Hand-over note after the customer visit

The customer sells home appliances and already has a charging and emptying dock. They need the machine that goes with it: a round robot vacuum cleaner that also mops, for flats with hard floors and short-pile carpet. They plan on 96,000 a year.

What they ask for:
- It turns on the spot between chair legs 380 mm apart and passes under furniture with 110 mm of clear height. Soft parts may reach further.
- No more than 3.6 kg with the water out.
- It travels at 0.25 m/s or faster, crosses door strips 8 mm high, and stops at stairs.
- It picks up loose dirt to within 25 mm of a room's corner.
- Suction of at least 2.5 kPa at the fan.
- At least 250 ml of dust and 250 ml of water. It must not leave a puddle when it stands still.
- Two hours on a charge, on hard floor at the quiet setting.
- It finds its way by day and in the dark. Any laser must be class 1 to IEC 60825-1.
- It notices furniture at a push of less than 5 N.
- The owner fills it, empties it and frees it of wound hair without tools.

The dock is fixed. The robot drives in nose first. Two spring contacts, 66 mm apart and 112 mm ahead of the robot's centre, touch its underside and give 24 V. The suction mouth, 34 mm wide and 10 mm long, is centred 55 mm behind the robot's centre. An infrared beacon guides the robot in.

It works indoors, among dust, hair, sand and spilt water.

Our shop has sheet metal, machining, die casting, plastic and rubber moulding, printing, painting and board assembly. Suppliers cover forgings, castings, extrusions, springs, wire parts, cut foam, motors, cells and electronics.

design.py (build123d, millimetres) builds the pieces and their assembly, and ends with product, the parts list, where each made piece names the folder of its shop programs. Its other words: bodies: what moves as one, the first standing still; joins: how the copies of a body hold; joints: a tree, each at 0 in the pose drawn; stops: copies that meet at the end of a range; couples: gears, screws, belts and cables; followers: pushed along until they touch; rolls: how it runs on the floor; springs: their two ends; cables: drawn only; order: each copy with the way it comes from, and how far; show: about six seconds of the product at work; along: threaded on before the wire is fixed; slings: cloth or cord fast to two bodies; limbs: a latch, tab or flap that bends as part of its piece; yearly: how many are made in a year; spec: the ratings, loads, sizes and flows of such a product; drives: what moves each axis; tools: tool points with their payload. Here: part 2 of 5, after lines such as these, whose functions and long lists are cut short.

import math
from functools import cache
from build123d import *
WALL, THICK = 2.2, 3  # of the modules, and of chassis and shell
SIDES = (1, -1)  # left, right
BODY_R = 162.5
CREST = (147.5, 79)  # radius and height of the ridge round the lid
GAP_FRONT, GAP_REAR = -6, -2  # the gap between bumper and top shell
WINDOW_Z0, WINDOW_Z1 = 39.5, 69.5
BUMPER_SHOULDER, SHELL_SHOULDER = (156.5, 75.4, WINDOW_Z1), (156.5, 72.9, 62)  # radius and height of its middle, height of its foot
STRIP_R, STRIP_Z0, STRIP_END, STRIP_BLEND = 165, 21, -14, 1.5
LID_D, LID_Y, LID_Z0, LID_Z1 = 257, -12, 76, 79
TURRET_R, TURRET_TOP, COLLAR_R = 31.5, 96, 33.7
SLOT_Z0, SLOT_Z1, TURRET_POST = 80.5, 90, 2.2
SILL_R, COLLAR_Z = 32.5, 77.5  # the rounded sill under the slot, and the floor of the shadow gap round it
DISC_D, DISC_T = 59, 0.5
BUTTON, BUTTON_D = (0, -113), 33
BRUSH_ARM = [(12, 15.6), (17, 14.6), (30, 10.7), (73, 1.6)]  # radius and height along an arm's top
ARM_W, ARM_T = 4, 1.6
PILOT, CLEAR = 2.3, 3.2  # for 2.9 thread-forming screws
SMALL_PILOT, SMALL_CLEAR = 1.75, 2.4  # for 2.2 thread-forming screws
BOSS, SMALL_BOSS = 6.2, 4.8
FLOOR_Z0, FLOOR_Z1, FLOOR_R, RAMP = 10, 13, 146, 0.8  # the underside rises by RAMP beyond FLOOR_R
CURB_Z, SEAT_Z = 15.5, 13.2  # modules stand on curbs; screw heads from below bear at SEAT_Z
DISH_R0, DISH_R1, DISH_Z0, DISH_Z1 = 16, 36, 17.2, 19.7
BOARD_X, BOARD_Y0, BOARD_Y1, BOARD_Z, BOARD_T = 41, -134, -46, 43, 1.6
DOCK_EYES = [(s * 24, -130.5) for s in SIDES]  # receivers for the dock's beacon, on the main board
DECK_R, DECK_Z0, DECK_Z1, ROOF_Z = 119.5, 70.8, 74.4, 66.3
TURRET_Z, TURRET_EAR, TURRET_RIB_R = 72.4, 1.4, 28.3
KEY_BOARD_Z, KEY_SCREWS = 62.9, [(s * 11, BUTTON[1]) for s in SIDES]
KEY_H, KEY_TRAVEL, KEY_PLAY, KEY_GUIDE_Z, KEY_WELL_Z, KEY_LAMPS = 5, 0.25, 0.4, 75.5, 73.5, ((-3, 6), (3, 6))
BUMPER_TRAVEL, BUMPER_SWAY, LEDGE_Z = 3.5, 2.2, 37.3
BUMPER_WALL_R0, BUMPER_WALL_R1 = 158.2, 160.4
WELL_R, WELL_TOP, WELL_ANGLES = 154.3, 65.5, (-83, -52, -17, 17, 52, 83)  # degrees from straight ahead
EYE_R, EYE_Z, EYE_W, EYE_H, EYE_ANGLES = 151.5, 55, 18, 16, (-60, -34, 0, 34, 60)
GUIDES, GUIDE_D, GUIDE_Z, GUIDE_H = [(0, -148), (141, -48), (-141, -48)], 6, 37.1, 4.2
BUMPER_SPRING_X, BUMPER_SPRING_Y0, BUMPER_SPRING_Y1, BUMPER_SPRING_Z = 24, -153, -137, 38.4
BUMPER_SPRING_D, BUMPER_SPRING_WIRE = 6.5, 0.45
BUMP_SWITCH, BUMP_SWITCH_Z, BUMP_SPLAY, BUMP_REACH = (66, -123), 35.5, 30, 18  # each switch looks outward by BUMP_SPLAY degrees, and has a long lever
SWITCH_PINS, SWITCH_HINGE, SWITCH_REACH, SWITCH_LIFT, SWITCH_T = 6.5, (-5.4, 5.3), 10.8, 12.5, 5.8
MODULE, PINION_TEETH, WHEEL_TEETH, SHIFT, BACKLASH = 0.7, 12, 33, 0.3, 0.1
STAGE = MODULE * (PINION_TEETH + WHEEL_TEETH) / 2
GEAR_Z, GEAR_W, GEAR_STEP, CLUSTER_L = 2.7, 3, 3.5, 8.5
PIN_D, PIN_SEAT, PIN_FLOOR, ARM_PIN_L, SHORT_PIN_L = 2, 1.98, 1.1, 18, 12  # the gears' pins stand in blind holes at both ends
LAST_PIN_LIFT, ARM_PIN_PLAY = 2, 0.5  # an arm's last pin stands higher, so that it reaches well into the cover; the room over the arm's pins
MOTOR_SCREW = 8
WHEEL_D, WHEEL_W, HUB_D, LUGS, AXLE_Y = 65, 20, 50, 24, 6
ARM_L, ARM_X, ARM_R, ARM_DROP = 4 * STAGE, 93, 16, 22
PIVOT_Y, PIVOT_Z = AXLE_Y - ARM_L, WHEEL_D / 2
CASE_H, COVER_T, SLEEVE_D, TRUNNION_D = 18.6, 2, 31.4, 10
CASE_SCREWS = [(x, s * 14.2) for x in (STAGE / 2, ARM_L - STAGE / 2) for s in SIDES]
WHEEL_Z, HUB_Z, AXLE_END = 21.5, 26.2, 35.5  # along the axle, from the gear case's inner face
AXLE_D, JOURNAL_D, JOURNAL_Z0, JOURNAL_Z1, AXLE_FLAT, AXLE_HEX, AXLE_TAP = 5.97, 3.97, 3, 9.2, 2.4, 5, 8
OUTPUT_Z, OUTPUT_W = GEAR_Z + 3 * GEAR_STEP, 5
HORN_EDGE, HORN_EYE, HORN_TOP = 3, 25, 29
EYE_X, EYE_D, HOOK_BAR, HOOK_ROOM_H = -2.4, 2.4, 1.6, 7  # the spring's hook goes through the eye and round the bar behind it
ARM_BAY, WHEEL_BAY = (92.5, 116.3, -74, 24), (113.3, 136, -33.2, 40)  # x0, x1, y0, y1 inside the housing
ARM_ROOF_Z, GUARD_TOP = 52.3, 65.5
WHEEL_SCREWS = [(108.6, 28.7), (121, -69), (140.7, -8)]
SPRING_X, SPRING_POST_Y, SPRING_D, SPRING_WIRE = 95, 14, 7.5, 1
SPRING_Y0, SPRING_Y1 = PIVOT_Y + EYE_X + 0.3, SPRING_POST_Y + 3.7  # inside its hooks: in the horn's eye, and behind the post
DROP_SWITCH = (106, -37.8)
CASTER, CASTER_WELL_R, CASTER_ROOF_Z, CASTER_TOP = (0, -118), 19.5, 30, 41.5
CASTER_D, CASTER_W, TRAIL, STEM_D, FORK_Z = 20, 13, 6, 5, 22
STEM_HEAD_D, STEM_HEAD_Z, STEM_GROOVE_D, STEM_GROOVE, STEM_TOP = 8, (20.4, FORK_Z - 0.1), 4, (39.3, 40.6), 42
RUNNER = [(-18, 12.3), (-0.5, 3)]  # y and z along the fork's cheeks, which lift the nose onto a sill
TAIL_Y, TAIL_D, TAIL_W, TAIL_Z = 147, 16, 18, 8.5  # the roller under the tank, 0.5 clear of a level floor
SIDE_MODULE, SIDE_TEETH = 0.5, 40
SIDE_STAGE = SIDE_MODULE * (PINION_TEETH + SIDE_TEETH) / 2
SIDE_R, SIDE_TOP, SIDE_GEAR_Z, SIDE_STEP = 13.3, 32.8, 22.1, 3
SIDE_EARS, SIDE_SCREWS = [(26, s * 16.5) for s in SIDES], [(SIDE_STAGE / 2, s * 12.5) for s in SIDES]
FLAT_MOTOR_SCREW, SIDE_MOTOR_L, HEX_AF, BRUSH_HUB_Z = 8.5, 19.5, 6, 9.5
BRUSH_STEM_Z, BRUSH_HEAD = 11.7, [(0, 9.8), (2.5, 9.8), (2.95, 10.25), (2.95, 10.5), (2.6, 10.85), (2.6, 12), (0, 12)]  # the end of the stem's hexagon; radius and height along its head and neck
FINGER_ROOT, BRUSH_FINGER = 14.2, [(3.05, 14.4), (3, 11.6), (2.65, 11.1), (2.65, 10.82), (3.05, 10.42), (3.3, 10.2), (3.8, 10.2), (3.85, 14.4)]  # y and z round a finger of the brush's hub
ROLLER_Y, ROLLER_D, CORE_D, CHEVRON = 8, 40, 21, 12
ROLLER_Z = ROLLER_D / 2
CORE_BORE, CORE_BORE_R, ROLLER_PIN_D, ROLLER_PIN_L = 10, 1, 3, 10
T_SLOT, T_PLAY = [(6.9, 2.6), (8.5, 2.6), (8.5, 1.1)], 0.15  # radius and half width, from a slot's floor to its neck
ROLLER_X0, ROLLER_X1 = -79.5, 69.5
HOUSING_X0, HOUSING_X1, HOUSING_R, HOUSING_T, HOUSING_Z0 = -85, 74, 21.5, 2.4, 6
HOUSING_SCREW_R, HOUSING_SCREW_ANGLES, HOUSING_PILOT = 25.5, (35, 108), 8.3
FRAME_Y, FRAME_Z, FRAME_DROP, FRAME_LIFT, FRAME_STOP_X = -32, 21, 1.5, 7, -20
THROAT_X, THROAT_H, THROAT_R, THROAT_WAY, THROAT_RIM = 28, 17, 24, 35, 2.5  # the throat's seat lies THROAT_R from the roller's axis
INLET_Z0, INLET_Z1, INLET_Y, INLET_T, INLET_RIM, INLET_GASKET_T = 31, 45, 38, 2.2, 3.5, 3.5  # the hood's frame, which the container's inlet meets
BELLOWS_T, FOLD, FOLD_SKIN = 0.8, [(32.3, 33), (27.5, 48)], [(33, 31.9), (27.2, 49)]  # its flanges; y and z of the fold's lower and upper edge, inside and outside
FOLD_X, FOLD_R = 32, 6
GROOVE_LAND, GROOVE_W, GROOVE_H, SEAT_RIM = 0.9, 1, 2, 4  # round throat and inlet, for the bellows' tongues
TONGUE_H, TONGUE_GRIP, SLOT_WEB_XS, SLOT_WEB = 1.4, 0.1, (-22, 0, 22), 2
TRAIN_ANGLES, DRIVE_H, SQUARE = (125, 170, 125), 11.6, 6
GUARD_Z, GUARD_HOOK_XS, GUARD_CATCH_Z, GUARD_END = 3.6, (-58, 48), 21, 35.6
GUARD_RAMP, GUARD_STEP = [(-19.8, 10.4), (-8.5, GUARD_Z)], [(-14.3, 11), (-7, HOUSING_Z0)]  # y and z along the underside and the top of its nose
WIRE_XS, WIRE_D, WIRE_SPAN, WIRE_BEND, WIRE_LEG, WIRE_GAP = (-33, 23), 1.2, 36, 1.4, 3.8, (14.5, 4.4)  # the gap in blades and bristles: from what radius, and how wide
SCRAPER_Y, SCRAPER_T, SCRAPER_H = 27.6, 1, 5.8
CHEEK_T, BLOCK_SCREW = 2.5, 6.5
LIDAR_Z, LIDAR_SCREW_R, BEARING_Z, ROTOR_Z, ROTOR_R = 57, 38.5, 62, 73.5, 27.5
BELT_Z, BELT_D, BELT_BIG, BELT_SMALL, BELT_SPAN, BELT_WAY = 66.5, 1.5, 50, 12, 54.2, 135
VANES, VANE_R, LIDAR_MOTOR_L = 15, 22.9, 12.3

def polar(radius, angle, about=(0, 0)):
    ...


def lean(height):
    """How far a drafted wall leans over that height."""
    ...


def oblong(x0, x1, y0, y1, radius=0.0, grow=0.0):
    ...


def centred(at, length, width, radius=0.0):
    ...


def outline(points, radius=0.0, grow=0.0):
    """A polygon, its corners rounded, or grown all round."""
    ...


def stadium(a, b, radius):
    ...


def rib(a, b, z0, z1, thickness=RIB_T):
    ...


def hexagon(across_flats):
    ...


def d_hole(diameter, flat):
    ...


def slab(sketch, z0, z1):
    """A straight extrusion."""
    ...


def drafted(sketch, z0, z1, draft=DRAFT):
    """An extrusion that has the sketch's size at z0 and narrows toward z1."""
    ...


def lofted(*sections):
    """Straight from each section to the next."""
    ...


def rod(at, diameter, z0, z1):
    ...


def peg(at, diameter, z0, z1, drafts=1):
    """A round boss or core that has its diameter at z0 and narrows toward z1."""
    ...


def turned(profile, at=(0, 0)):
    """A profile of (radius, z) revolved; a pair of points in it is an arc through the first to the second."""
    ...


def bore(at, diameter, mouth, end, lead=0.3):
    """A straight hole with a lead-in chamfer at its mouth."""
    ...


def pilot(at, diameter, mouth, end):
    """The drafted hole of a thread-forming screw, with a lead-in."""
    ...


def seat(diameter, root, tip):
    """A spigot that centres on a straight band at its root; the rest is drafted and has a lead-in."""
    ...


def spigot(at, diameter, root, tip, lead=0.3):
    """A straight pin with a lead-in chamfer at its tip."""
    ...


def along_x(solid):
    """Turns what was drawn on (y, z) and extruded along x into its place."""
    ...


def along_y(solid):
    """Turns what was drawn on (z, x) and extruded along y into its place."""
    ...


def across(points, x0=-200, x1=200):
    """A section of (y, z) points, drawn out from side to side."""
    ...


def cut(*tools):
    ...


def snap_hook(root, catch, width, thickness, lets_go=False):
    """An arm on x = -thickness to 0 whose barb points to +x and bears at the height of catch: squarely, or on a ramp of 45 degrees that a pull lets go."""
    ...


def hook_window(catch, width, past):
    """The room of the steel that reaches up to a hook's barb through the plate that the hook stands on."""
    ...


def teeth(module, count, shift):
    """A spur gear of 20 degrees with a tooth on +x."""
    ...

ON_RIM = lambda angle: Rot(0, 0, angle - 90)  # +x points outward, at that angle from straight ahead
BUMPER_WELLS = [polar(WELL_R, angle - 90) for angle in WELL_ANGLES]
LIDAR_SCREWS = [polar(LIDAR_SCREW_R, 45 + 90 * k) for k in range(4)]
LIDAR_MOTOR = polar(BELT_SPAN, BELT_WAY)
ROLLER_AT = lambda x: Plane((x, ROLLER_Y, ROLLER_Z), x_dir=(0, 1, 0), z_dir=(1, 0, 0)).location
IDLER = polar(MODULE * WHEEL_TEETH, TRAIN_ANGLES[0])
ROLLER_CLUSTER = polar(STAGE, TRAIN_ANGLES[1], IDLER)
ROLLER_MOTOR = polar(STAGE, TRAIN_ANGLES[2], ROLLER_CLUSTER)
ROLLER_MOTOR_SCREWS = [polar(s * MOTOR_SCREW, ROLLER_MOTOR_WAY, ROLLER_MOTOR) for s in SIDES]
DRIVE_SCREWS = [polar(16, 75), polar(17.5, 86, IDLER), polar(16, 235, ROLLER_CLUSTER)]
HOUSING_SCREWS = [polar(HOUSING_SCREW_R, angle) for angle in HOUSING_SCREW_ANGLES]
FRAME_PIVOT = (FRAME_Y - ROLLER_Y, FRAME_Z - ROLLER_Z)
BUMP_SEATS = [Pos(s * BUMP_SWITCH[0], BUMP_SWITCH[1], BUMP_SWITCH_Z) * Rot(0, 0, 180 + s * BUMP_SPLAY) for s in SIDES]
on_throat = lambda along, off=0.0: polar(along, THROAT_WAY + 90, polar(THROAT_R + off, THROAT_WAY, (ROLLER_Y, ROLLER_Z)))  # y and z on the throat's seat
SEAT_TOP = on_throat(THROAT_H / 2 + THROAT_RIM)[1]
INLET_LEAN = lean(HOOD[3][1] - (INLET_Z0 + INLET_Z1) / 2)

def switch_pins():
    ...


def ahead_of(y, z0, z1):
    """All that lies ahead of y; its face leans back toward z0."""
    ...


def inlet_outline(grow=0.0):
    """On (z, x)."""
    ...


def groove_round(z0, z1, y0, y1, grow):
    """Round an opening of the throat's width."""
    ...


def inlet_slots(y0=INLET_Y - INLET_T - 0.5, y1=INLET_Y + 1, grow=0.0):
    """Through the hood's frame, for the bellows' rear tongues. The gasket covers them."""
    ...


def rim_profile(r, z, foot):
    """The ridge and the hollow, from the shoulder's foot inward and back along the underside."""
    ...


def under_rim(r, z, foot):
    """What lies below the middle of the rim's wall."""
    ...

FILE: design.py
def make_button():
    r, key_top, ear = BUTTON_D / 2, KEY_BOARD_Z + BOARD_T + KEY_H, LID_Z0 - KEY_PLAY
    with BuildPart() as button:
        add(turned([(0, LID_Z1), (r - 0.3, LID_Z1), (r, LID_Z1 - 0.3), (r, ear - 1.2), (r - 1.5, ear - 1.2), (r - 1.5, LID_Z1 - 2), (0, LID_Z1 - 2)]))
        add([slab(oblong(s * (r - 1), s * (r + 2.5), -4, 4, 0.5), ear - 1.2, ear) for s in SIDES])  # ears under the lid
        add(peg((0, 0), 4.1, LID_Z1 - 1, key_top) - peg((0, 0), 1.9, key_top, LID_Z1 - 2))
    return button.part


def turret_windows():
    quarter = along_y(drafted(oblong(SLOT_Z0 - 0.2, SLOT_Z1 + 0.2, TURRET_POST / 2 - 0.1, 40), 40, TURRET_POST / 2))
    return [window for half in (quarter, quarter.mirror(Plane.XZ)) for window in (half, half.mirror(Plane.YZ))]


def make_turret():
    top, seat = TURRET_TOP, DISC_D / 2 + 0.1
    with BuildPart() as turret:
        add(turned([(0, top - DISC_T), (seat, top - DISC_T), (seat, top), (seat + 0.9, top), ((TURRET_R - 0.5, top - 0.25), (TURRET_R - 0.3, top - 0.8)), (TURRET_R, SLOT_Z1), (TURRET_R + 0.2, SLOT_Z0 - 0.4),
                    ((SILL_R - 0.25, SLOT_Z0 - 0.65), (SILL_R, SLOT_Z0 - 1.3)), (SILL_R + 0.05, COLLAR_Z), (COLLAR_R - 0.1, COLLAR_Z), (COLLAR_R, TURRET_Z), (29.9, TURRET_Z), (29.4, top - 2.5), (0, top - 2.5)]))
        add([slab(stadium(polar(COLLAR_R, 45 + 90 * k), at, 3), TURRET_Z, TURRET_Z + TURRET_EAR) for k, at in enumerate(LIDAR_SCREWS)])  # ears
        add([Rot(0, 0, 90 * k) * drafted(oblong(TURRET_RIB_R, 30.5, -TURRET_POST / 2, TURRET_POST / 2), top - 2, LID_Z0) for k in range(4)])  # ribs behind the posts
        cut(*turret_windows(), *[rod(at, SMALL_CLEAR, 70, 80) for at in LIDAR_SCREWS])
    return turret.part


def make_turret_disc():
    with BuildPart() as disc:
        with BuildSketch():
            Circle(DISC_D / 2)
        extrude(amount=DISC_T)
    return disc.part


# Bumper

def behind(y, z0, z1):
    """All that lies behind y; its face leans forward toward z0."""
    return drafted(oblong(-200, 200, y, 200), z0, z1)


def make_bumper_cover():
    with BuildPart() as cover:
        add(turned(rim_profile(*BUMPER_SHOULDER)))
        cut(behind(GAP_FRONT, CREST[1] + 1, 60), peg((0, LID_Y), 2 * DECK_R + 9, 80, 60))
        add([peg(at, BOSS + 0.1, 77, WELL_TOP, 1.5) & under_rim(*BUMPER_SHOULDER) for at in BUMPER_WELLS])
        add([peg(polar(EYE_R + BOARD_T / 2, a - 90), 3.2, 76, EYE_Z + EYE_H / 2 + 0.1) for a in EYE_ANGLES])  # pins that keep the sensor boards down
        fin = drafted(oblong(EYE_R + BOARD_T + 0.2, BUMPER_WALL_R1 - 0.4, -0.8, 0.8), 76, EYE_Z - 2) & under_rim(*BUMPER_SHOULDER)
        add([ON_RIM(a) * fin for a in EYE_ANGLES])  # fins that keep each emitter's light off its receiver
        cut(*[pilot(at, PILOT, WELL_TOP, 74) for at in BUMPER_WELLS])
    return cover.part


def make_bumper_window():
    inner, slope = BUMPER_WALL_R1 + 0.05, lean(WINDOW_Z1 - WINDOW_Z0)
    with BuildPart() as window:
        add(turned([(inner, WINDOW_Z0), (BODY_R, WINDOW_Z0), (BODY_R - slope, WINDOW_Z1 - 0.4), (BODY_R - slope - 0.4, WINDOW_Z1), (inner - slope, WINDOW_Z1)]))
        cut(behind(GAP_FRONT, WINDOW_Z1 + 1, WINDOW_Z0 - 1))
    return window.part


def guide_slot(at):
    """A kite. Its V centres the bumper and turns a blow from the side rearward; wherever the bumper bottoms, a switch is pressed 3 mm, and has clicked at 1.6."""
    kite = [(0, 0), (BUMPER_SWAY, -BUMPER_SWAY), (0, -BUMPER_TRAVEL), (-BUMPER_SWAY, -BUMPER_SWAY)]
    return Pos(*at) * slab(outline(kite, grow=GUIDE_D / 2 + 0.01), 30, WINDOW_Z0)


def make_bumper_frame():
    r0, r1, slope = BUMPER_WALL_R0, BUMPER_WALL_R1, lean(WINDOW_Z1 - WINDOW_Z0)
    wall = [(r0, LEDGE_Z), (r0, WINDOW_Z0), (r0 + slope, WINDOW_Z1), (r1 - slope, WINDOW_Z1), (r1, WINDOW_Z0)]
    blend = (STRIP_R - STRIP_BLEND, WINDOW_Z0 - STRIP_BLEND)
    strip = [polar(STRIP_BLEND, 90, blend), (polar(STRIP_BLEND, 45, blend), polar(STRIP_BLEND, 0, blend)), (STRIP_R - 0.3, STRIP_Z0 + 4),
             ((STRIP_R - 0.7, STRIP_Z0 + 1.9), (STRIP_R - 1.4, STRIP_Z0)), (161.2, STRIP_Z0), (161.2, WINDOW_Z0)]
    band = [(BODY_R, WINDOW_Z0), (BODY_R, blend[1]), (BODY_R - 0.3, STRIP_Z0), (160.4, STRIP_Z0), (160.1, LEDGE_Z)]
    lever_tip = SWITCH_HINGE[1] + BUMP_REACH * math.sin(math.radians(SWITCH_LIFT)) + 0.2
    with BuildPart() as frame:
        add(turned(wall + band))
        cut(behind(GAP_FRONT, 10, WINDOW_Z0), behind(GAP_FRONT, WINDOW_Z1 + 1, WINDOW_Z0))
        add(turned(strip) - behind(STRIP_END, 10, WINDOW_Z1))  # the rub strip
        cut(turned([(150, 10), (162.4, 10), (162, LEDGE_Z), (150, LEDGE_Z)]) & ahead_of(STRIP_END - 2, 9, WINDOW_Z1))
        tabs = [centred((0, -152), 17, 22, 3), *[oblong(s * (GUIDES[1][0] - 8), s * 160, GUIDES[1][1] - 9.5, GUIDES[1][1] + 6, 3) for s in SIDES]]
        tabs += [Pos(0, 0, -BUMP_SWITCH_Z) * place * oblong(s * (BUMP_REACH - 10), s * (BUMP_REACH - 1), lever_tip, 40) for s, place in zip(SIDES, BUMP_SEATS)]  # these press the switches
        tabs += [oblong(s * (BUMPER_SPRING_X - w), s * (BUMPER_SPRING_X + w), -160, BUMPER_SPRING_Y0 + y) for s in SIDES for w, y in ((5, 0), (2.4, 6))]  # and these seat the springs
        add([slab(tab, LEDGE_Z, WINDOW_Z0) & rod((0, 0), 2 * r0 + 2, 0, 80) for tab in tabs])
        add([peg(at, 9.6, LEDGE_Z, WELL_TOP) for at in BUMPER_WELLS])
        add([ON_RIM(a) * drafted(oblong(EYE_R - 1.8, r0 + 1, s * (EYE_W / 2 - 1.4), s * (EYE_W / 2 + 1.6)), LEDGE_Z, EYE_Z + 5) for a in EYE_ANGLES for s in SIDES])
        cut(*[ON_RIM(a) * drafted(oblong(EYE_R, EYE_R + BOARD_T, -EYE_W / 2, EYE_W / 2, grow=0.25), EYE_Z + 6, EYE_Z - EYE_H / 2) for a in EYE_ANGLES])
        cut(*[ON_RIM(a) * drafted(oblong(r0 - 2, r1 + 2, -6.5, 6.5), WINDOW_Z1 + 1, EYE_Z - 6) for a in EYE_ANGLES])
        cut(*[drafted(centred((x, -r0), 14, 12), WINDOW_Z1 + 1, BOARD_Z) for x, _ in DOCK_EYES])
        cut(*[peg(at, 6.7, LEDGE_Z - 1, WELL_TOP - WALL) for at in BUMPER_WELLS])
        cut(*[rod(at, CLEAR, 40, 70) for at in BUMPER_WELLS], *[guide_slot(at) for at in GUIDES])
    return frame.part


def make_guide_bush():
    neck = WINDOW_Z0 + 0.3 - GUIDE_Z
    with BuildPart() as bush:
        add([spigot((0, 0), GUIDE_D, neck, 0), rod((0, 0), 10.5, neck, GUIDE_H)])
        cut(rod((0, 0), CLEAR, 0, GUIDE_H))
    return bush.part



def make_pinion(module, shaft, width):
    with BuildPart() as pinion:
        extrude(teeth(module, PINION_TEETH, SHIFT), amount=width, dir=(0, 0, 1))
        cut(bore((0, 0), shaft - 0.04, 0, width))
    return pinion.part


make_motor_pinion = lambda: make_pinion(MODULE, 2.3, 5)
make_side_pinion = lambda: make_pinion(SIDE_MODULE, 2, 4)


def make_cluster_gear():
    with BuildPart() as gear:
        extrude(teeth(MODULE, WHEEL_TEETH, -SHIFT), amount=GEAR_W, dir=(0, 0, 1))
        add(slab(teeth(MODULE, PINION_TEETH, SHIFT), GEAR_W, CLUSTER_L))
        cut(rod((0, 0), 17, 0, 1) - rod((0, 0), 7, 0, 1), bore((0, 0), PIN_D + 0.1, 0, CLUSTER_L))
    return gear.part


def cored_wheel(shift, hub_d):
    """A wide wheel of the large module, cored out between hub and rim."""
    return slab(teeth(MODULE, WHEEL_TEETH, shift), 0, OUTPUT_W) - (rod((0, 0), 17, 2.4, OUTPUT_W) - rod((0, 0), hub_d, 2.4, OUTPUT_W))


def make_axle_gear():
    with BuildPart() as gear:
        add(cored_wheel(-SHIFT, 11))
        cut(slab(d_hole(AXLE_D - 0.07, AXLE_FLAT - 0.02), 0, OUTPUT_W), bore((0, 0), AXLE_D - 0.07, OUTPUT_W, OUTPUT_W - 0.4))
    return gear.part


def make_idler_gear():
    with BuildPart() as gear:
        add(cored_wheel(-SHIFT, 6))
        cut(bore((0, 0), PIN_D + 0.1, 0, OUTPUT_W))
    return gear.part


def make_roller_gear():
    with BuildPart() as gear:
        add(cored_wheel(SHIFT, 7))
        add([spigot((0, 0), 11, 0, -7.7), spigot((0, 0), 4, OUTPUT_W, OUTPUT_W + 2.4)])
        cut(drafted(centred((0, 0), SQUARE + 0.5, SQUARE + 0.5), -7.7, 1.5), drafted(centred((0, 0), SQUARE + 1.1, SQUARE + 1.1), -7.7, -7.3, 45))  # square socket
    return gear.part


def make_side_cluster():
    with BuildPart() as gear:
        extrude(teeth(SIDE_MODULE, PINION_TEETH, SHIFT), amount=SIDE_STEP + 0.5, dir=(0, 0, 1))
        add(slab(teeth(SIDE_MODULE, SIDE_TEETH, -SHIFT), SIDE_STEP + 0.5, 2 * SIDE_STEP))
        cut(bore((0, 0), PIN_D + 0.1, 0, 2 * SIDE_STEP))
    return gear.part


def make_brush_gear():
    with BuildPart() as gear:
        add(slab(teeth(SIDE_MODULE, SIDE_TEETH, -SHIFT), SIDE_GEAR_Z, SIDE_GEAR_Z + SIDE_STEP))
        add([spigot((0, 0), 8, SIDE_GEAR_Z, BRUSH_ARM[0][1]), drafted(hexagon(HEX_AF), BRUSH_ARM[0][1], BRUSH_STEM_Z), turned(BRUSH_HEAD)])  # the brush's hub snaps on up to the shoulder
        add([peg((0, 0), 4.2, SIDE_GEAR_Z + SIDE_STEP, SIDE_TOP - 0.2), spigot((0, 0), 3, SIDE_TOP - 0.2, SIDE_TOP + COVER_T)])
        cut(peg((0, 0), 2.3, BRUSH_HEAD[0][1], SIDE_GEAR_Z + 1.5))  # keeps the stem's wall even
    return gear.part



ARM_PINS = [(k * STAGE, 0) for k in (1, 2, 3)]
ARM_PIN_FLOORS = (PIN_FLOOR, PIN_FLOOR, PIN_FLOOR + LAST_PIN_LIFT)
AXLE_AT = (ARM_L, 0)


def hook_room():
    """A notch through the horn and into its rib, for the loop of the spring's hook."""
    return drafted(oblong(EYE_X + EYE_D / 2 + HOOK_BAR, HORN_EDGE + 2, HORN_EYE - 1.5, HORN_TOP + 2), 0, HOOK_ROOM_H, 3)


def make_arm_case(side):
    horn = outline([(-7, ARM_R - 2), (HORN_EDGE, ARM_R - 2), (HORN_EDGE, HORN_TOP), (-5, HORN_TOP)], 1)
    with BuildPart() as case:
        add(drafted(stadium((0, 0), AXLE_AT, ARM_R), 0, CASE_H))
        add([drafted(horn, 0, 4), drafted(oblong(HORN_EDGE - 2.2, HORN_EDGE, ARM_R - 2, HORN_TOP - 1), 0, 14)])  # horn for the spring and the drop switch
        cut(drafted(stadium((0, 0), AXLE_AT, ARM_R - 2.1), CASE_H, WALL))
        add(peg((0, 0), SLEEVE_D, 0, -6) - peg((0, 0), 28.1, -6, 0))  # the pivot's sleeve, round the motor
        add([peg(at, 5, 0, CASE_H) for at in CASE_SCREWS] + [peg(at, 5, 0, GEAR_Z + k * GEAR_STEP - 0.2) for k, at in enumerate(ARM_PINS)] + [peg(AXLE_AT, 12, 0, JOURNAL_Z1 - 0.2)])
        cut(rod((0, 0), 10.1, 0, WALL), *[rod((0, s * MOTOR_SCREW), 2.8, 0, WALL) for s in SIDES], rod((EYE_X, HORN_EYE), EYE_D, 0, 4), hook_room())
        cut(*[pilot(at, SMALL_PILOT, CASE_H, 6) for at in CASE_SCREWS], *[bore(at, PIN_SEAT, GEAR_Z + k * GEAR_STEP - 0.2, ARM_PIN_FLOORS[k], 0.2) for k, at in enumerate(ARM_PINS)])
        cut(bore(AXLE_AT, 7.95, JOURNAL_Z1 - 0.2, JOURNAL_Z1 - 4.2), rod(AXLE_AT, 6, WALL - 0.2, JOURNAL_Z1))
        if side < 0:
            mirror(about=Plane.XZ, mode=Mode.REPLACE)
    return case.part


make_left_arm_case = lambda: make_arm_case(1)
make_right_arm_case = lambda: make_arm_case(-1)


def make_arm_cover():
    top = CASE_H + COVER_T
    with BuildPart() as cover:
        add([slab(stadium((0, 0), AXLE_AT, ARM_R - 0.2), CASE_H, top), *[rod(at, 5.2, CASE_H, top) for at in CASE_SCREWS]])
        add([peg(at, 5, CASE_H, GEAR_Z + k * GEAR_STEP + CLUSTER_L + 0.2) for k, at in enumerate(ARM_PINS)])
        add([rod((0, 0), 13, top, top + 2.1), peg((0, 0), TRUNNION_D, top, top + 5.5), peg(AXLE_AT, 14, top, HUB_Z - 0.6), peg(ARM_PINS[-1], 5, top, top + LAST_PIN_LIFT)])
        cut(peg((0, 0), 6.4, top + 5.5, top), bore(AXLE_AT, 9.95, CASE_H, CASE_H + 5.9), rod(AXLE_AT, 6.6, CASE_H, HUB_Z))
        cut(*[rod(at, SMALL_CLEAR, CASE_H, top) for at in CASE_SCREWS], *[bore(at, PIN_D + 0.05, GEAR_Z + k * GEAR_STEP + CLUSTER_L + 0.2, ARM_PIN_FLOORS[k] + ARM_PIN_L + ARM_PIN_PLAY, 0.2) for k, at in enumerate(ARM_PINS)])
    return cover.part


def make_axle():  # the knurl under its gear is not drawn
    r, j = AXLE_D / 2, JOURNAL_D / 2
    with BuildPart() as axle:
        add(turned([(0, JOURNAL_Z0), (j - 0.3, JOURNAL_Z0), (j, JOURNAL_Z0 + 0.3), (j, JOURNAL_Z1), (r - 0.3, JOURNAL_Z1), (r, JOURNAL_Z1 + 0.3), (r, AXLE_END - 0.3), (r - 0.3, AXLE_END), (0, AXLE_END)]))
        cut(slab(oblong(-4, 4, AXLE_FLAT, 4), JOURNAL_Z1 - 1, OUTPUT_Z + OUTPUT_W))
        cut(rod((0, 0), 8, HUB_Z - 0.2, AXLE_END) - slab(hexagon(AXLE_HEX), HUB_Z - 1, AXLE_END))  # drives the wheel's hub
        cut(rod((0, 0), 3, AXLE_END - AXLE_TAP, AXLE_END), rod((0, 0), 2.5, AXLE_END - AXLE_TAP - 1.5, AXLE_END))  # M3
    return axle.part


def hub_keys(grow=0.0):
    return [Rot(0, 0, 60 * k) * drafted(oblong(HUB_D / 2 - 1, HUB_D / 2 + 1, -1, 1, grow=grow), WHEEL_Z, WHEEL_Z + WHEEL_W - 4) for k in range(6)]


def make_wheel_hub():
    top, web = WHEEL_Z + WHEEL_W, AXLE_END + 2
    with BuildPart() as hub:
        add(peg((0, 0), HUB_D, WHEEL_Z, top))
        cut(peg((0, 0), HUB_D - 4.4, WHEEL_Z, AXLE_END), peg((0, 0), HUB_D - 4.8, top, web))
        add([peg((0, 0), 11, AXLE_END, HUB_Z), *hub_keys()])
        add([Rot(0, 0, 60 * k + 30) * drafted(oblong(4.5, HUB_D / 2 - 1.5, -0.7, 0.7), AXLE_END, HUB_Z + 2) for k in range(6)])  # spokes
        cut(slab(hexagon(AXLE_HEX - 0.04), HUB_Z, AXLE_END), drafted(hexagon(AXLE_HEX + 0.1), HUB_Z, AXLE_END - 3))  # tight on the axle's end, drafted toward its mouth
        cut(drafted(hexagon(AXLE_HEX + 0.8), HUB_Z, HUB_Z + 0.6, 45), peg((0, 0), 3.3, web, AXLE_END))
    return hub.part


def make_tyre():
    middle, r = WHEEL_Z + WHEEL_W / 2, WHEEL_D / 2
    with BuildPart() as tyre:
        add(rod((0, 0), WHEEL_D, WHEEL_Z, WHEEL_Z + WHEEL_W))
        cut(peg((0, 0), HUB_D - 1.2, WHEEL_Z, WHEEL_Z + WHEEL_W), *hub_keys())  # stretched over the hub
        groove = lambda z0, z1: slab(oblong(r - 1.6, r + 1, -1.4, 1.4), z0, z1)
        cut(*[Rot(0, 0, 360 * (k + 0.25) / LUGS) * groove(WHEEL_Z, middle - 0.6) for k in range(LUGS)])  # two staggered rows of lugs
        cut(*[Rot(0, 0, 360 * (k + 0.75) / LUGS) * groove(middle + 0.6, WHEEL_Z + WHEEL_W) for k in range(LUGS)])
    return tyre.part


def mudguard(grow, top):
    """The room of the left wheel, its upper corners cut off."""
    reach = (WHEEL_D / 2 + 1.3 + grow) * math.sqrt(2)
    gable = outline([(AXLE_Y - reach - 30, PIVOT_Z - 30), (AXLE_Y + reach + 30, PIVOT_Z - 30), (AXLE_Y, PIVOT_Z + reach)])
    return drafted(oblong(*WHEEL_BAY, 1 + grow, grow), CURB_Z, top) & along_x(slab(gable, 100, 150))


def pivot_slot(diameter, x0, x1):
    r = diameter / 2
    mouth = outline([(PIVOT_Y - r - 0.4, CURB_Z - 1), (PIVOT_Y + r + 0.4, CURB_Z - 1), (PIVOT_Y + r - 0.02, PIVOT_Z), (PIVOT_Y - r + 0.02, PIVOT_Z)])
    return along_x(rod((PIVOT_Y, PIVOT_Z), diameter, x0, x1) + slab(mouth, x0, x1))


def pivot_slots():
    return [pivot_slot(SLEEVE_D + 0.3, ARM_X - 4, ARM_X + 0.5), pivot_slot(TRUNNION_D + 0.3, 115, 119)]


def make_wheel_housing(side):
    drop = math.radians(ARM_DROP)
    stop_y = PIVOT_Y + HORN_EDGE / math.cos(drop) + (ARM_ROOF_Z - PIVOT_Z) * math.tan(drop)
    with BuildPart() as housing:
        add([drafted(oblong(*ARM_BAY, 1 + WALL, WALL), CURB_Z, ARM_ROOF_Z), mudguard(WALL, GUARD_TOP)])
        add([peg(at, BOSS, CURB_Z, 25) for at in WHEEL_SCREWS])
        cut(drafted(oblong(*ARM_BAY, 1), CURB_Z, ARM_ROOF_Z - 2), mudguard(0, GUARD_TOP + 1))
        cut(drafted(oblong(WHEEL_BAY[0] + 0.6, WHEEL_BAY[1] - 0.6, AXLE_Y - 16.5, AXLE_Y + 16.5), 60, GUARD_TOP + 1))  # the top shell roofs the tyre
        add(slab(oblong(ARM_BAY[0], WHEEL_BAY[0] - 3, AXLE_Y - 16, AXLE_Y - 13), PIVOT_Z + ARM_R, ARM_ROOF_Z - 1))  # upper stop of the arm
        cut(*pivot_slots())
        cut(slab(oblong(ARM_X - 0.3, ARM_X + 14.6, PIVOT_Y - 7.5, stop_y), ARM_ROOF_Z - 2.5, ARM_ROOF_Z))  # the horn's slot; its end is the lower stop
        add([peg((SPRING_X, SPRING_POST_Y + 1.8), 3.8, ARM_ROOF_Z, PIVOT_Z + HORN_EYE + 4), rib((SPRING_X, SPRING_POST_Y + 2), (SPRING_X, ARM_BAY[3] + 0.5), ARM_ROOF_Z, ARM_ROOF_Z + 4, 2.4)])  # the spring's post, braced to the rear wall
        add(rib((ARM_X - 1.5, PIVOT_Y - 14), (ARM_X - 1.5, PIVOT_Y + 9), ARM_ROOF_Z, ARM_ROOF_Z + 2.3, 1.5))  # stiffens the arch over the arm's sleeve
        add([Pos(*DROP_SWITCH, ARM_ROOF_Z) * pin for pin in switch_pins()])
        cut(*[pilot(at, PILOT, CURB_Z, 25) for at in WHEEL_SCREWS])
        if side < 0:
            mirror(about=Plane.YZ, mode=Mode.REPLACE)
    return housing.part


make_left_wheel_housing = lambda: make_wheel_housing(1)
make_right_wheel_housing = lambda: make_wheel_housing(-1)


def make_spring(outer, wire, length):
    with BuildPart() as spring:
        with BuildSketch():
            Circle(outer / 2)
            Circle(outer / 2 - wire, mode=Mode.SUBTRACT)
        extrude(amount=length)
    return spring.part


WHEEL_SPRING_L, BUMPER_SPRING_L = SPRING_Y1 - SPRING_Y0, BUMPER_SPRING_Y1 - BUMPER_SPRING_Y0
make_wheel_spring = lambda: make_spring(SPRING_D, SPRING_WIRE, WHEEL_SPRING_L)
make_bumper_spring = lambda: make_spring(BUMPER_SPRING_D, BUMPER_SPRING_WIRE, BUMPER_SPRING_L)


# Caster

def make_caster_fork():
    r, half = CASTER_WELL_R - 1.3, CASTER_W / 2 + 0.3
    with BuildPart() as fork:
        add(peg((0, 0), 2 * r, 12.5, FORK_Z + 2.2) - peg((0, 0), 2 * r - 3.2, 12.5, FORK_Z))
        cheek = outline([(RUNNER[0][0], FORK_Z + 3), *RUNNER, (TRAIL + 3.5, RUNNER[1][1]), (15.5, FORK_Z + 3)], 1.5)
        within = peg((0, 0), 2 * r - 1.4, FORK_Z + 1, 2)
        add([along_x(slab(cheek, s * (half - 1), s * (half + 4))) & drafted(oblong(s * (half - 0.1), s * (half + 2.7), -20, 20), FORK_Z + 1, 2) & within for s in SIDES])
        add(peg((0, 0), 10, FORK_Z, CASTER_ROOF_Z - 0.05))
        cut(bore((0, 0), STEM_D + 0.2, FORK_Z, CASTER_ROOF_Z), along_x(rod((TRAIL, CASTER_D / 2), 2.97, -11, 11)))
    return fork.part


def make_floor_roller(diameter, width):
    r, w, rim = diameter / 2, width / 2, 0.16 * diameter
    with BuildPart() as roller:
        add(turned([(1.55, 0), (1.55 + lean(w), -w), (3.6, -w), (3.7, -1), (r - rim - 0.1, -1), (r - rim, -w + 0.5), (r - rim / 2, -w + 0.5), ((r, 0), (r - rim / 2, w - 0.5)), (r - rim, w - 0.5), (r - rim - 0.1, 1),
                    (3.7, 1), (3.6, w), (1.55 + lean(w), w)]))
    return roller.part


make_caster_roller = lambda: make_floor_roller(CASTER_D, CASTER_W)
make_tail_roller = lambda: make_floor_roller(TAIL_D, TAIL_W)


def stem_profile(grooved=True):
    r, head_r, (head, neck), (low, high) = STEM_D / 2, STEM_HEAD_D / 2, STEM_HEAD_Z, STEM_GROOVE
    groove = [(r, low), (STEM_GROOVE_D / 2, low), (STEM_GROOVE_D / 2, high), (r, high)]
    return [(0, head), (head_r - 0.3, head), (head_r, head + 0.3), (head_r, neck), (r, neck), *(groove if grooved else []), (r, STEM_TOP - 0.6), (r - 0.5, STEM_TOP), (0, STEM_TOP)]


def make_caster_stem():
    with BuildPart() as stem:
        add(turned(stem_profile()))
    return stem.part


# Side brushes

SIDE_PINS, SIDE_MOTOR = [(k * SIDE_STAGE, 0) for k in (1, 2)], (3 * SIDE_STAGE, 0)


def make_side_case():
    floor = DISH_Z1 + 2
    with BuildPart() as case:
        add(drafted(stadium((0, 0), SIDE_MOTOR, SIDE_R), DISH_Z1, SIDE_TOP))
        add([peg(at, 6.8, DISH_Z1, SIDE_TOP) for at in SIDE_EARS] + [drafted(centred((x, y * 0.8), 2, 5), DISH_Z1, SIDE_TOP) for x, y in SIDE_EARS])
        cut(drafted(stadium((0, 0), SIDE_MOTOR, SIDE_R - 1.9), SIDE_TOP, floor))
        add([peg(at, SMALL_BOSS, DISH_Z1, SIDE_TOP) for at in SIDE_SCREWS] + [peg(at, 5, floor, SIDE_GEAR_Z + k * SIDE_STEP - 0.15) for k, at in enumerate(SIDE_PINS)])
        add([spigot((0, 0), 12, DISH_Z1, DISH_Z0), rod((0, 0), 12, floor, SIDE_GEAR_Z - 0.1)])  # the brush's bearing, a pilot in the chassis
        cut(bore((0, 0), 8.2, SIDE_GEAR_Z - 0.1, DISH_Z0), *[bore(at, PIN_SEAT, SIDE_GEAR_Z + k * SIDE_STEP - 0.15, DISH_Z1 + PIN_FLOOR, 0.2) for k, at in enumerate(SIDE_PINS)])
        cut(*[peg(at, CLEAR + 0.2, SIDE_TOP, DISH_Z1) for at in SIDE_EARS], *[pilot(at, SMALL_PILOT, SIDE_TOP, floor) for at in SIDE_SCREWS])
    return case.part

def make_side_cover():
    top = SIDE_TOP + COVER_T
    ends = [SIDE_GEAR_Z + (k + 2) * SIDE_STEP + 0.15 for k in range(2)]
    with BuildPart() as cover:
        add([slab(stadium((0, 0), SIDE_MOTOR, SIDE_R - 0.15), SIDE_TOP, top), slab(stadium(*SIDE_EARS, 3.3), SIDE_TOP, top), slab(stadium(*SIDE_SCREWS, 2.6), SIDE_TOP, top)])
        add([peg(at, 4.4, SIDE_TOP, end) for at, end in zip(SIDE_PINS, ends)])
        cut(bore((0, 0), 3.2, SIDE_TOP, top), rod(SIDE_MOTOR, 6.1, SIDE_TOP, top), *[bore(at, PIN_D + 0.05, end, DISH_Z1 + PIN_FLOOR + SHORT_PIN_L + 0.2) for at, end in zip(SIDE_PINS, ends)])
        cut(*[rod((SIDE_MOTOR[0], s * FLAT_MOTOR_SCREW), 2.8, SIDE_TOP, top) for s in SIDES], *[rod(at, CLEAR, SIDE_TOP, top) for at in SIDE_EARS], *[rod(at, SMALL_CLEAR, SIDE_TOP, top) for at in SIDE_SCREWS])
    return cover.part


def make_brush_arms():
    hub_r, top = BRUSH_ARM[0]
    with BuildPart() as arms:
        with BuildSketch(Plane.XZ):
            Polygon((hub_r - 2, top - ARM_T), *[(r, z - ARM_T) for r, z in BRUSH_ARM], *BRUSH_ARM[::-1], (hub_r - 2, top), align=None)
        arm = extrude(amount=ARM_W / 2, both=True)
        root = arm.moved(Pos(0, 1.2)).fuse(arm.moved(Pos(0, -1.2))) & slab(oblong(0, BRUSH_ARM[1][0] + 1, -5, 5), 0, 20)
        add([Rot(0, 0, 120 * k) * solid for solid in (arm, root) for k in range(3)])
        add(rod((0, 0), 2 * hub_r - 1, top - 3, top))
        cut(slab(hexagon(11.7), 0, 20))  # stretched over the hub
    return arms.part


def make_brush_hub():
    """Its two fingers snap behind the head of the drive's stem; a pull takes the brush off."""
    top = BRUSH_ARM[0][1]
    with BuildPart() as hub:
        add(turned([(0, BRUSH_HUB_Z), (7, BRUSH_HUB_Z), (11, top - 4.4), (11, top - 3), (0, top - 3)]))
        add(slab(hexagon(12.08), top - 3, top))
        cut(drafted(hexagon(HEX_AF + 0.1), top, BRUSH_HUB_Z - 1), *[Rot(0, 0, 180 * k) * drafted(oblong(-1.6, 1.6, 2.5, 4.8), BRUSH_HUB_Z - 1, FINGER_ROOT) for k in range(2)])
        add([Rot(0, 0, 180 * k) * across(BRUSH_FINGER, -1.1, 1.1) for k in range(2)])
    return hub.part


def make_felt_washer():
    with BuildPart() as washer:
        with BuildSketch():
            Circle(8)
            Circle(4, mode=Mode.SUBTRACT)
        extrude(amount=1.5)
    return washer.part



def arch(radius, bottom=HOUSING_Z0 - ROLLER_Z):
    """The section of the roller's housing, round the roller's axis."""
    with BuildSketch() as sketch:
        with BuildLine():
            left, right = polar(radius, 179), polar(radius, 1)
            ThreePointArc(right, (0, radius), left)
            Polyline(left, (-radius - 0.25, bottom), (radius + 0.25, bottom), right)
        make_face()
    return sketch.sketch


def throat(grow=0.0):
    (y, z0), (_, z1) = on_throat(-THROAT_H / 2), on_throat(THROAT_H / 2)
    return along_y(drafted(oblong(z0, z1, -THROAT_X, THROAT_X, 2 + grow, grow), y + 3, ROLLER_Y))


def seat_groove(depth=GROOVE_H, grow=0.0):
    """Round the throat, for the bellows' front tongue."""
    (_, z0), (_, z1) = on_throat(-THROAT_H / 2), on_throat(THROAT_H / 2)
    seat = [on_throat(s * THROAT_H) for s in SIDES]
    return groove_round(z0, z1, ROLLER_Y, INLET_Y, grow) & across([*seat, *[(y - depth, z) for y, z in reversed(seat)]])


def under_front_wall():
    """The room of the guard's nose."""
    return slab(oblong(-200, 200, -200, ROLLER_Y), -50, GUARD_STEP[0][1])


def make_roller_housing():
    outer, length = HOUSING_R + HOUSING_T, HOUSING_X1 - HOUSING_X0
    with BuildPart() as housing:
        add(ROLLER_AT(HOUSING_X0) * slab(arch(outer), 0, length))
        low, high = [on_throat(s * (THROAT_H / 2 + SEAT_RIM)) for s in (-1, 1)]
        block = across([(ROLLER_Y, ROLLER_Z), (ROLLER_Y + outer - 1, ROLLER_Z - 2), (low[0] + 0.1, low[1] - 1), low, high, (high[0] - 3, high[1]), (high[0] - 4, SEAT_TOP), (ROLLER_Y, SEAT_TOP)])
        add(block & drafted(oblong(-THROAT_X - SEAT_RIM + 0.5, THROAT_X + SEAT_RIM - 0.5, 0, 50), ROLLER_Z - 3, 50))  # the bellows' seat
        for (y, z), x in ((at, x) for at in HOUSING_SCREWS for x in (HOUSING_X0, HOUSING_X1)):  # bosses for the end screws
            add([ROLLER_AT(x) * rod((y, z), SMALL_BOSS, -HOUSING_PILOT - 1, HOUSING_PILOT + 1), drafted(centred((x, ROLLER_Y + y), 2 * HOUSING_PILOT + 2.4, SMALL_BOSS + 0.3), ROLLER_Z + z - 12, ROLLER_Z + z)])
        add(slab(oblong(HOUSING_X0, HOUSING_X1, -50, 50), 0, 60), mode=Mode.INTERSECT)
        add([drafted(centred((x, ROLLER_Y), 9, 2 * outer + 2.2), HOUSING_Z0, GUARD_CATCH_Z) for x in GUARD_HOOK_XS])  # catches for the guard
        cut(ROLLER_AT(HOUSING_X0) * slab(arch(HOUSING_R, -20), -1, length + 1), throat(), seat_groove(), under_front_wall())
        cut(*[ROLLER_AT(x) * pilot(at, SMALL_PILOT, 0, depth) for at in HOUSING_SCREWS for x, depth in ((HOUSING_X0, HOUSING_PILOT), (HOUSING_X1, -HOUSING_PILOT))])
    return housing.part


def cheek_outline():
    """Closes the housing and reaches forward to the pivot. Off the floor, its lug comes down on the chassis."""
    low, drop = HOUSING_Z0 - ROLLER_Z, math.radians(FRAME_DROP)
    lug = lambda y: (y, FRAME_PIVOT[1] + (FLOOR_Z1 - FRAME_Z) / math.cos(drop) + (y - FRAME_PIVOT[0]) * math.tan(drop))
    step = [(y - ROLLER_Y + 0.2, z - ROLLER_Z) for y, z in GUARD_STEP]
    return outline([(25, low), lug(25), lug(32), (32, -0.7), (26, 3.8), (25, 18), (8, 28), (-14, 28), (-27, 11), (-46, 6), (-46, -3.3), (-25, -4), (-25, step[0][1]), *step], 1)


def housing_pilot(z0, z1):
    return (rod((0, 0), 2 * HOUSING_R - 0.2, z0, z1) - rod((0, 0), 2 * HOUSING_R - 3, z0, z1)) & slab(oblong(-30, 30, -4, 30), z0, z1)


def frame_trunnion(root, tip):
    return peg(FRAME_PIVOT, 6, root, tip) - peg(FRAME_PIVOT, 2.6, tip, root)


def make_drive_case():
    well = lambda grow: outline([(0, 0), IDLER, ROLLER_MOTOR, ROLLER_CLUSTER], grow=grow)
    level = GEAR_Z + GEAR_STEP - 0.2
    with BuildPart() as case:
        add([slab(cheek_outline(), 0, WALL), drafted(well(15.5), 0, DRIVE_H), housing_pilot(0, -1.5), frame_trunnion(0, -4.5)])
        cut(drafted(well(13.6), DRIVE_H, WALL))
        add([peg(at, 5, 0, DRIVE_H) for at in DRIVE_SCREWS] + [peg((0, 0), 15, 0, level), peg(IDLER, 5, 0, level), rod(ROLLER_CLUSTER, 5, 0, GEAR_Z - 0.2)])
        cut(bore((0, 0), 11.2, level, 0), bore(IDLER, PIN_SEAT, level, PIN_FLOOR), bore(ROLLER_CLUSTER, PIN_SEAT, GEAR_Z - 0.2, PIN_FLOOR, 0.2), rod(ROLLER_MOTOR, 10.1, 0, WALL))
        cut(*[rod(at, 2.8, 0, WALL) for at in ROLLER_MOTOR_SCREWS], *[rod(at, SMALL_CLEAR, 0, WALL) for at in HOUSING_SCREWS], *[pilot(at, SMALL_PILOT, DRIVE_H, 0) for at in DRIVE_SCREWS])
    return case.part


def make_drive_cover():
    top = DRIVE_H + COVER_T
    with BuildPart() as cover:
        add([slab(outline([(0, 0), IDLER, ROLLER_MOTOR, ROLLER_CLUSTER], grow=15.4), DRIVE_H, top), *[rod(at, 5.2, DRIVE_H, top) for at in DRIVE_SCREWS]])
        add([rod(at, 6.5, DRIVE_H - 0.2, DRIVE_H) for at in ((0, 0), IDLER, ROLLER_CLUSTER)])  # thrust faces
        add([rod(at, 5, top, top + 0.8) for at in (IDLER, ROLLER_CLUSTER)])
        cut(bore((0, 0), 4.2, DRIVE_H - 0.2, top), *[bore(at, PIN_D + 0.05, DRIVE_H - 0.2, PIN_FLOOR + SHORT_PIN_L + 0.2) for at in (IDLER, ROLLER_CLUSTER)], *[rod(at, SMALL_CLEAR, DRIVE_H, top) for at in DRIVE_SCREWS])
    return cover.part


def cap_outline(radius, bottom):
    with BuildSketch() as sketch:
        Circle(radius)
        with Locations((0, bottom / 2)):
            Rectangle(2 * radius, -bottom)
    return sketch.sketch


def make_idle_cheek():
    with BuildPart() as cheek:
        add([slab(cheek_outline(), -CHEEK_T, 0), housing_pilot(0, 1.5), frame_trunnion(0, 4.5)])
        cut(slab(cap_outline(7.6, -20), -CHEEK_T, 0), *[rod(at, SMALL_CLEAR, -CHEEK_T, 0) for at in HOUSING_SCREWS])  # the roller's cap drops out of this notch
    return cheek.part


def make_roller_cap():
    with BuildPart() as cap:
        add([slab(cap_outline(7.5, HOUSING_Z0 - ROLLER_Z), -CHEEK_T, 0), rod((0, 0), 22, 0, 1.5), rod((0, 0), 13.5, -4.2, -CHEEK_T)])
        cut(bore((0, 0), 9.9, 1.5, -CHEEK_T), rod((0, 0), 7.6, -3, 0))  # seat of a 623 bearing
    return cap.part


def make_pivot_block():
    with BuildPart() as block:
        add([drafted(centred((0, 0), 4, 11, 0.6), CURB_Z, FRAME_Z + 5.5), peg((-BLOCK_SCREW, 0), BOSS, CURB_Z, 24.5), slab(oblong(-BLOCK_SCREW, 0, -2.5, 2.5), CURB_Z, CURB_Z + 2)])
        add(spigot((0, 0), 2.5, CURB_Z, CURB_Z - 2.5))
        cut(along_x(peg((0, FRAME_Z), 6.3, 2.5, -2.5)), pilot((-BLOCK_SCREW, 0), PILOT, CURB_Z, 25))
    return block.part


ROLLER_L = ROLLER_X1 - ROLLER_X0


def t_section(play, end):
    """A T-slot, or the foot that lies in it, out to that radius."""
    (r0, w0), (r1, _), (_, neck) = T_SLOT
    half = [(r0 + play, w0 - play), (r1 - play, w0 - play), (r1 - play, neck - play), (end, neck - play)]
    return half + [(r, -w) for r, w in half[::-1]]


def make_roller_tube():
    """An extruded profile; blades and bristle strips slide into its four slots, and the plugs shut them in."""
    with BuildPart() as tube:
        with BuildSketch():
            Circle(CORE_D / 2)
            RectangleRounded(CORE_BORE, CORE_BORE, CORE_BORE_R, mode=Mode.SUBTRACT)
            cut(*[Rot(0, 0, 90 * k) * outline(t_section(0, CORE_D)) for k in range(4)])
        extrude(amount=ROLLER_L)
    return tube.part


def roller_plug(way):
    """A hair shield on a square spigot that is pressed into the tube and turns it."""
    square = centred((0, 0), CORE_BORE + 0.08, CORE_BORE + 0.08, CORE_BORE_R + 0.04)
    return rod((0, 0), 30, 0, -1.5 * way) + slab(square, 0, 2.8 * way) + drafted(square, 2.8 * way, 9 * way, 2.5)


def make_drive_plug():
    with BuildPart() as plug:
        add([roller_plug(-1), drafted(centred((0, 0), SQUARE + 0.1, SQUARE + 0.1, 0.6), 1.5, 6.6)])
        add(drafted(centred((0, 0), SQUARE - 0.1, SQUARE - 0.1, 0.8), 6.6, 9, 12))  # a tapered nose, so that the roller tilts out of its socket
        cut(peg((0, 0), 7, -9, -0.5), peg((0, 0), 2.6, -0.5, 6))
    return plug.part


def make_idle_plug():
    with BuildPart() as plug:
        add([roller_plug(1), rod((0, 0), 5.2, -1.5, -4)])
        floor = HOUSING_X0 - CHEEK_T + ROLLER_PIN_L - ROLLER_X0
        cut(peg((0, 0), 7, 9, floor + 1.5), bore((0, 0), ROLLER_PIN_D - 0.05, -4, floor))  # the bearing's pin is pressed in down to the floor
    return plug.part


ROW_ZS, BLADE_ROOT = [0.2 + (ROLLER_L - 0.4) * k / 4 for k in range(5)], CORE_D / 2 + 0.3
BLADE_TIPS = [polar(ROLLER_D / 2 - 0.2, CHEVRON * k) for k in (1, 0, -1, 0, 1)]


def wire_gaps():
    return [slab(oblong(WIRE_GAP[0], 30, -10, 10), x - ROLLER_X0 - WIRE_GAP[1] / 2, x - ROLLER_X0 + WIRE_GAP[1] / 2) for x in WIRE_XS]


def make_roller_blade():
    """A straight foot; the edge is a chevron whose ends lead, and sweep toward the throat."""
    neck = T_SLOT[2][1] - T_PLAY
    with BuildPart() as blade:
        add(slab(outline(t_section(T_PLAY, BLADE_ROOT)), ROW_ZS[0], ROW_ZS[-1]))
        add(lofted(*[Pos(0, 0, z) * outline([(BLADE_ROOT, -neck), (x, y - 0.6), (x, y + 0.6), (BLADE_ROOT, neck)]) for z, (x, y) in zip(ROW_ZS, BLADE_TIPS)]))
        cut(*wire_gaps())
    return blade.part


def make_bristle_row():  # its bristles are drawn as one solid
    foot, tip = t_section(T_PLAY, BLADE_ROOT), ROLLER_D / 2 - 0.1
    with BuildPart() as row:
        add(slab(outline([*foot[:4], (tip, 1.6), (tip, -1.6), *foot[4:]]), ROW_ZS[0], ROW_ZS[-1]))
        cut(*wire_gaps())
    return row.part


GUARD_HOOKS = {s: [Pos(x, ROLLER_Y + s * (HOUSING_R + HOUSING_T + 1.2)) * Rot(0, 0, -90 * s) for x in GUARD_HOOK_XS] for s in SIDES}  # rear, front
MOUTH_X0, MOUTH_X1, WIRE_Z = ROLLER_X0 - 2.5, ROLLER_X1 + 1.8, GUARD_Z + WIRE_D / 2


def guard_windows(past=-0.1):
    return [place * hook_window(GUARD_CATCH_Z, 7, past) for s in SIDES for place in GUARD_HOOKS[s]]


def make_roller_guard():
    """Its nose is a ramp that starts above the chassis' underside, so that a sill lifts the roller's frame."""
    nose, top, back, wall = GUARD_RAMP[0][0], GUARD_STEP[0][1], SCRAPER_Y - 1, ROLLER_Y + HOUSING_R + 0.1
    with BuildPart() as guard:
        add(across([*GUARD_RAMP, (GUARD_END - 1, GUARD_Z), (GUARD_END, GUARD_Z + 1), (GUARD_END, HOUSING_Z0), *GUARD_STEP[::-1], (nose, top)]))
        add(drafted(oblong(HOUSING_X0 - CHEEK_T, HOUSING_X1 - 0.2, -50, 50), top, 0), mode=Mode.INTERSECT)
        cut(slab(oblong(MOUTH_X0, MOUTH_X1, GUARD_STEP[1][0], back), 0, top))
        add(across([(back, HOUSING_Z0), (wall, HOUSING_Z0), (wall, HOUSING_Z0 + 3), (wall - 0.8, HOUSING_Z0 + 3), (back, HOUSING_Z0 + 0.5)], HOUSING_X0 + 0.2, HOUSING_X1 - 0.3))  # leads the dirt up from the scraper, and fits between the cheeks
        add([drafted(centred((x, ROLLER_Y - HOUSING_R + 0.65), 12, 1.4), top - 2, top + 2.5) for x in (-70, 60)])  # pilots in the housing
        add([rod((x, ROLLER_Y + WIRE_SPAN / 2), 4.6, GUARD_Z, WIRE_Z + WIRE_LEG + 0.4) for x in WIRE_XS])
        add([place * snap_hook(top, GUARD_CATCH_Z, 7, 1.3) for place in GUARD_HOOKS[-1]])  # it swings off these,
        add([place * snap_hook(HOUSING_Z0, GUARD_CATCH_Z, 7, 1.7, lets_go=True) for place in GUARD_HOOKS[1]])  # once a pull has undone those
        cut(*guard_windows(), slab(oblong(MOUTH_X0, MOUTH_X1, SCRAPER_Y - 0.02, SCRAPER_Y + SCRAPER_T + 0.02), 0, SCRAPER_H))
        groove, half = WIRE_D + 0.05, WIRE_SPAN / 2
        cut(*[slab(centred((x, ROLLER_Y), groove, WIRE_SPAN), 0, GUARD_Z + groove) for x in WIRE_XS])  # the wires lie flush
        cut(*[slab(oblong(x - groove / 2, x + groove / 2, ROLLER_Y + s * (half - WIRE_BEND + 0.2), ROLLER_Y + s * (half + groove / 2)), 0, top) for x in WIRE_XS for s in SIDES])
    return guard.part


def make_guard_wire():
    half = WIRE_SPAN / 2
    with BuildPart() as wire:
        with BuildLine(Plane.YZ) as path:
            FilletPolyline((-half, WIRE_LEG), (-half, 0), (half, 0), (half, WIRE_LEG), radius=WIRE_BEND)
        with BuildSketch(Plane((0, -half, WIRE_LEG))):
            Circle(WIRE_D / 2)
        sweep(path=path.wire())
    return wire.part


def make_scraper():
    """A rubber lip behind the roller, down to the floor."""
    with BuildPart() as scraper:
        extrude(oblong(0, SCRAPER_H, MOUTH_X0 + 0.3, MOUTH_X1 - 0.3, 0.5), amount=SCRAPER_T)
    return scraper.part


BELLOWS_END = INLET_Y - INLET_T + INLET_LEAN


def bellows_section(low, high, half, radius):
    """A rounded oblong from side to side, between two (y, z) points."""
    up = Vector(0, *high) - Vector(0, *low)
    return Plane((0, *low), x_dir=up, z_dir=up.cross(Vector(1, 0, 0))).location * oblong(0, up.length, -half, half, radius)


def at_throat(off, below=0.0, above=0.0, beside=0.0):
    return bellows_section(on_throat(-THROAT_H / 2 - below, off), on_throat(THROAT_H / 2 + above, off), THROAT_X + beside, 2 + beside)


def at_inlet(y, below=0.0, above=0.0, beside=0.0):
    return bellows_section((y, INLET_Z0 - below), (y, INLET_Z1 + above), THROAT_X + beside, 2 + beside)


def bellows_bore(end=BELLOWS_END):
    return lofted(at_throat(0), at_throat(BELLOWS_T), bellows_section(*FOLD, FOLD_X, FOLD_R), at_inlet(BELLOWS_END - BELLOWS_T), at_inlet(end))


def make_throat_bellows():
    """One fold of soft silicone between two flanges. Its thin floor and sides follow the throat 1.6 mm down and 7.5 mm up; its thicker roof bears the suction."""
    t, rim = BELLOWS_T, THROAT_RIM
    with BuildPart() as bellows:
        add([lofted(*[at_throat(off, rim, rim, rim) for off in (0, t)]), lofted(*[at_inlet(BELLOWS_END - off, rim, rim, rim) for off in (t, 0)])])
        add(lofted(at_throat(t, 1.2, 0.9, 1.1), bellows_section(*FOLD_SKIN, FOLD_X + 1, FOLD_R + 0.5), at_inlet(BELLOWS_END - t, 0.7, 0.9, 0.7)))
        add([seat_groove(TONGUE_H, TONGUE_GRIP), *inlet_slots(BELLOWS_END, BELLOWS_END + TONGUE_H, TONGUE_GRIP)])  # tongues, squeezed into housing and hood
        cut(bellows_bore())
    return bellows.part


def make_inlet_gasket():
    with BuildPart() as gasket:
        extrude(inlet_outline(INLET_RIM), amount=INLET_GASKET_T)
        extrude(inlet_outline(), amount=INLET_GASKET_T, mode=Mode.SUBTRACT)
    return gasket.part



def make_lidar_base():
    top = LIDAR_Z + 2
    with BuildPart() as base:
        add([rod((0, 0), 66, LIDAR_Z, top), slab(stadium((0, 0), LIDAR_MOTOR, 14), LIDAR_Z, top), *[slab(stadium((0, 0), at, 4), LIDAR_Z, top) for at in LIDAR_SCREWS]])
        add([peg((0, 0), 23.2, top, BEARING_Z, 4), seat(19.88, BEARING_Z, BEARING_Z + 7)])  # seat of a 6804 bearing, with room for epoxy
        cut(peg((0, 0), 18, LIDAR_Z, BEARING_Z - 1.5), peg((0, 0), 16.2, BEARING_Z + 7, BEARING_Z + 1), rod((0, 0), 13, LIDAR_Z, BEARING_Z + 2))
        cut(rod(LIDAR_MOTOR, 6.1, LIDAR_Z, top), *[rod(at, 2.2, LIDAR_Z, top) for at in lidar_motor_screws()], *[rod(at, SMALL_CLEAR, LIDAR_Z, top) for at in LIDAR_SCREWS])
        cut(slab(centred((0, VANE_R), 4.2, 7), LIDAR_Z, top))  # for the optical switch
    return base.part


def lidar_motor_screws():
    return [polar(s * FLAT_MOTOR_SCREW, BELT_WAY + 90, LIDAR_MOTOR) for s in SIDES]


def belt_groove(diameter):
    """From the lower flange's edge to the upper one's."""
    r, b = diameter / 2, BELT_D / 2
    return [(r + 1, BELT_Z - 1.6), (r - 0.3 * b, BELT_Z - 1.1 * b), ((r - b, BELT_Z), (r - 0.3 * b, BELT_Z + 1.1 * b)), (r + 1, BELT_Z + 1.6)]
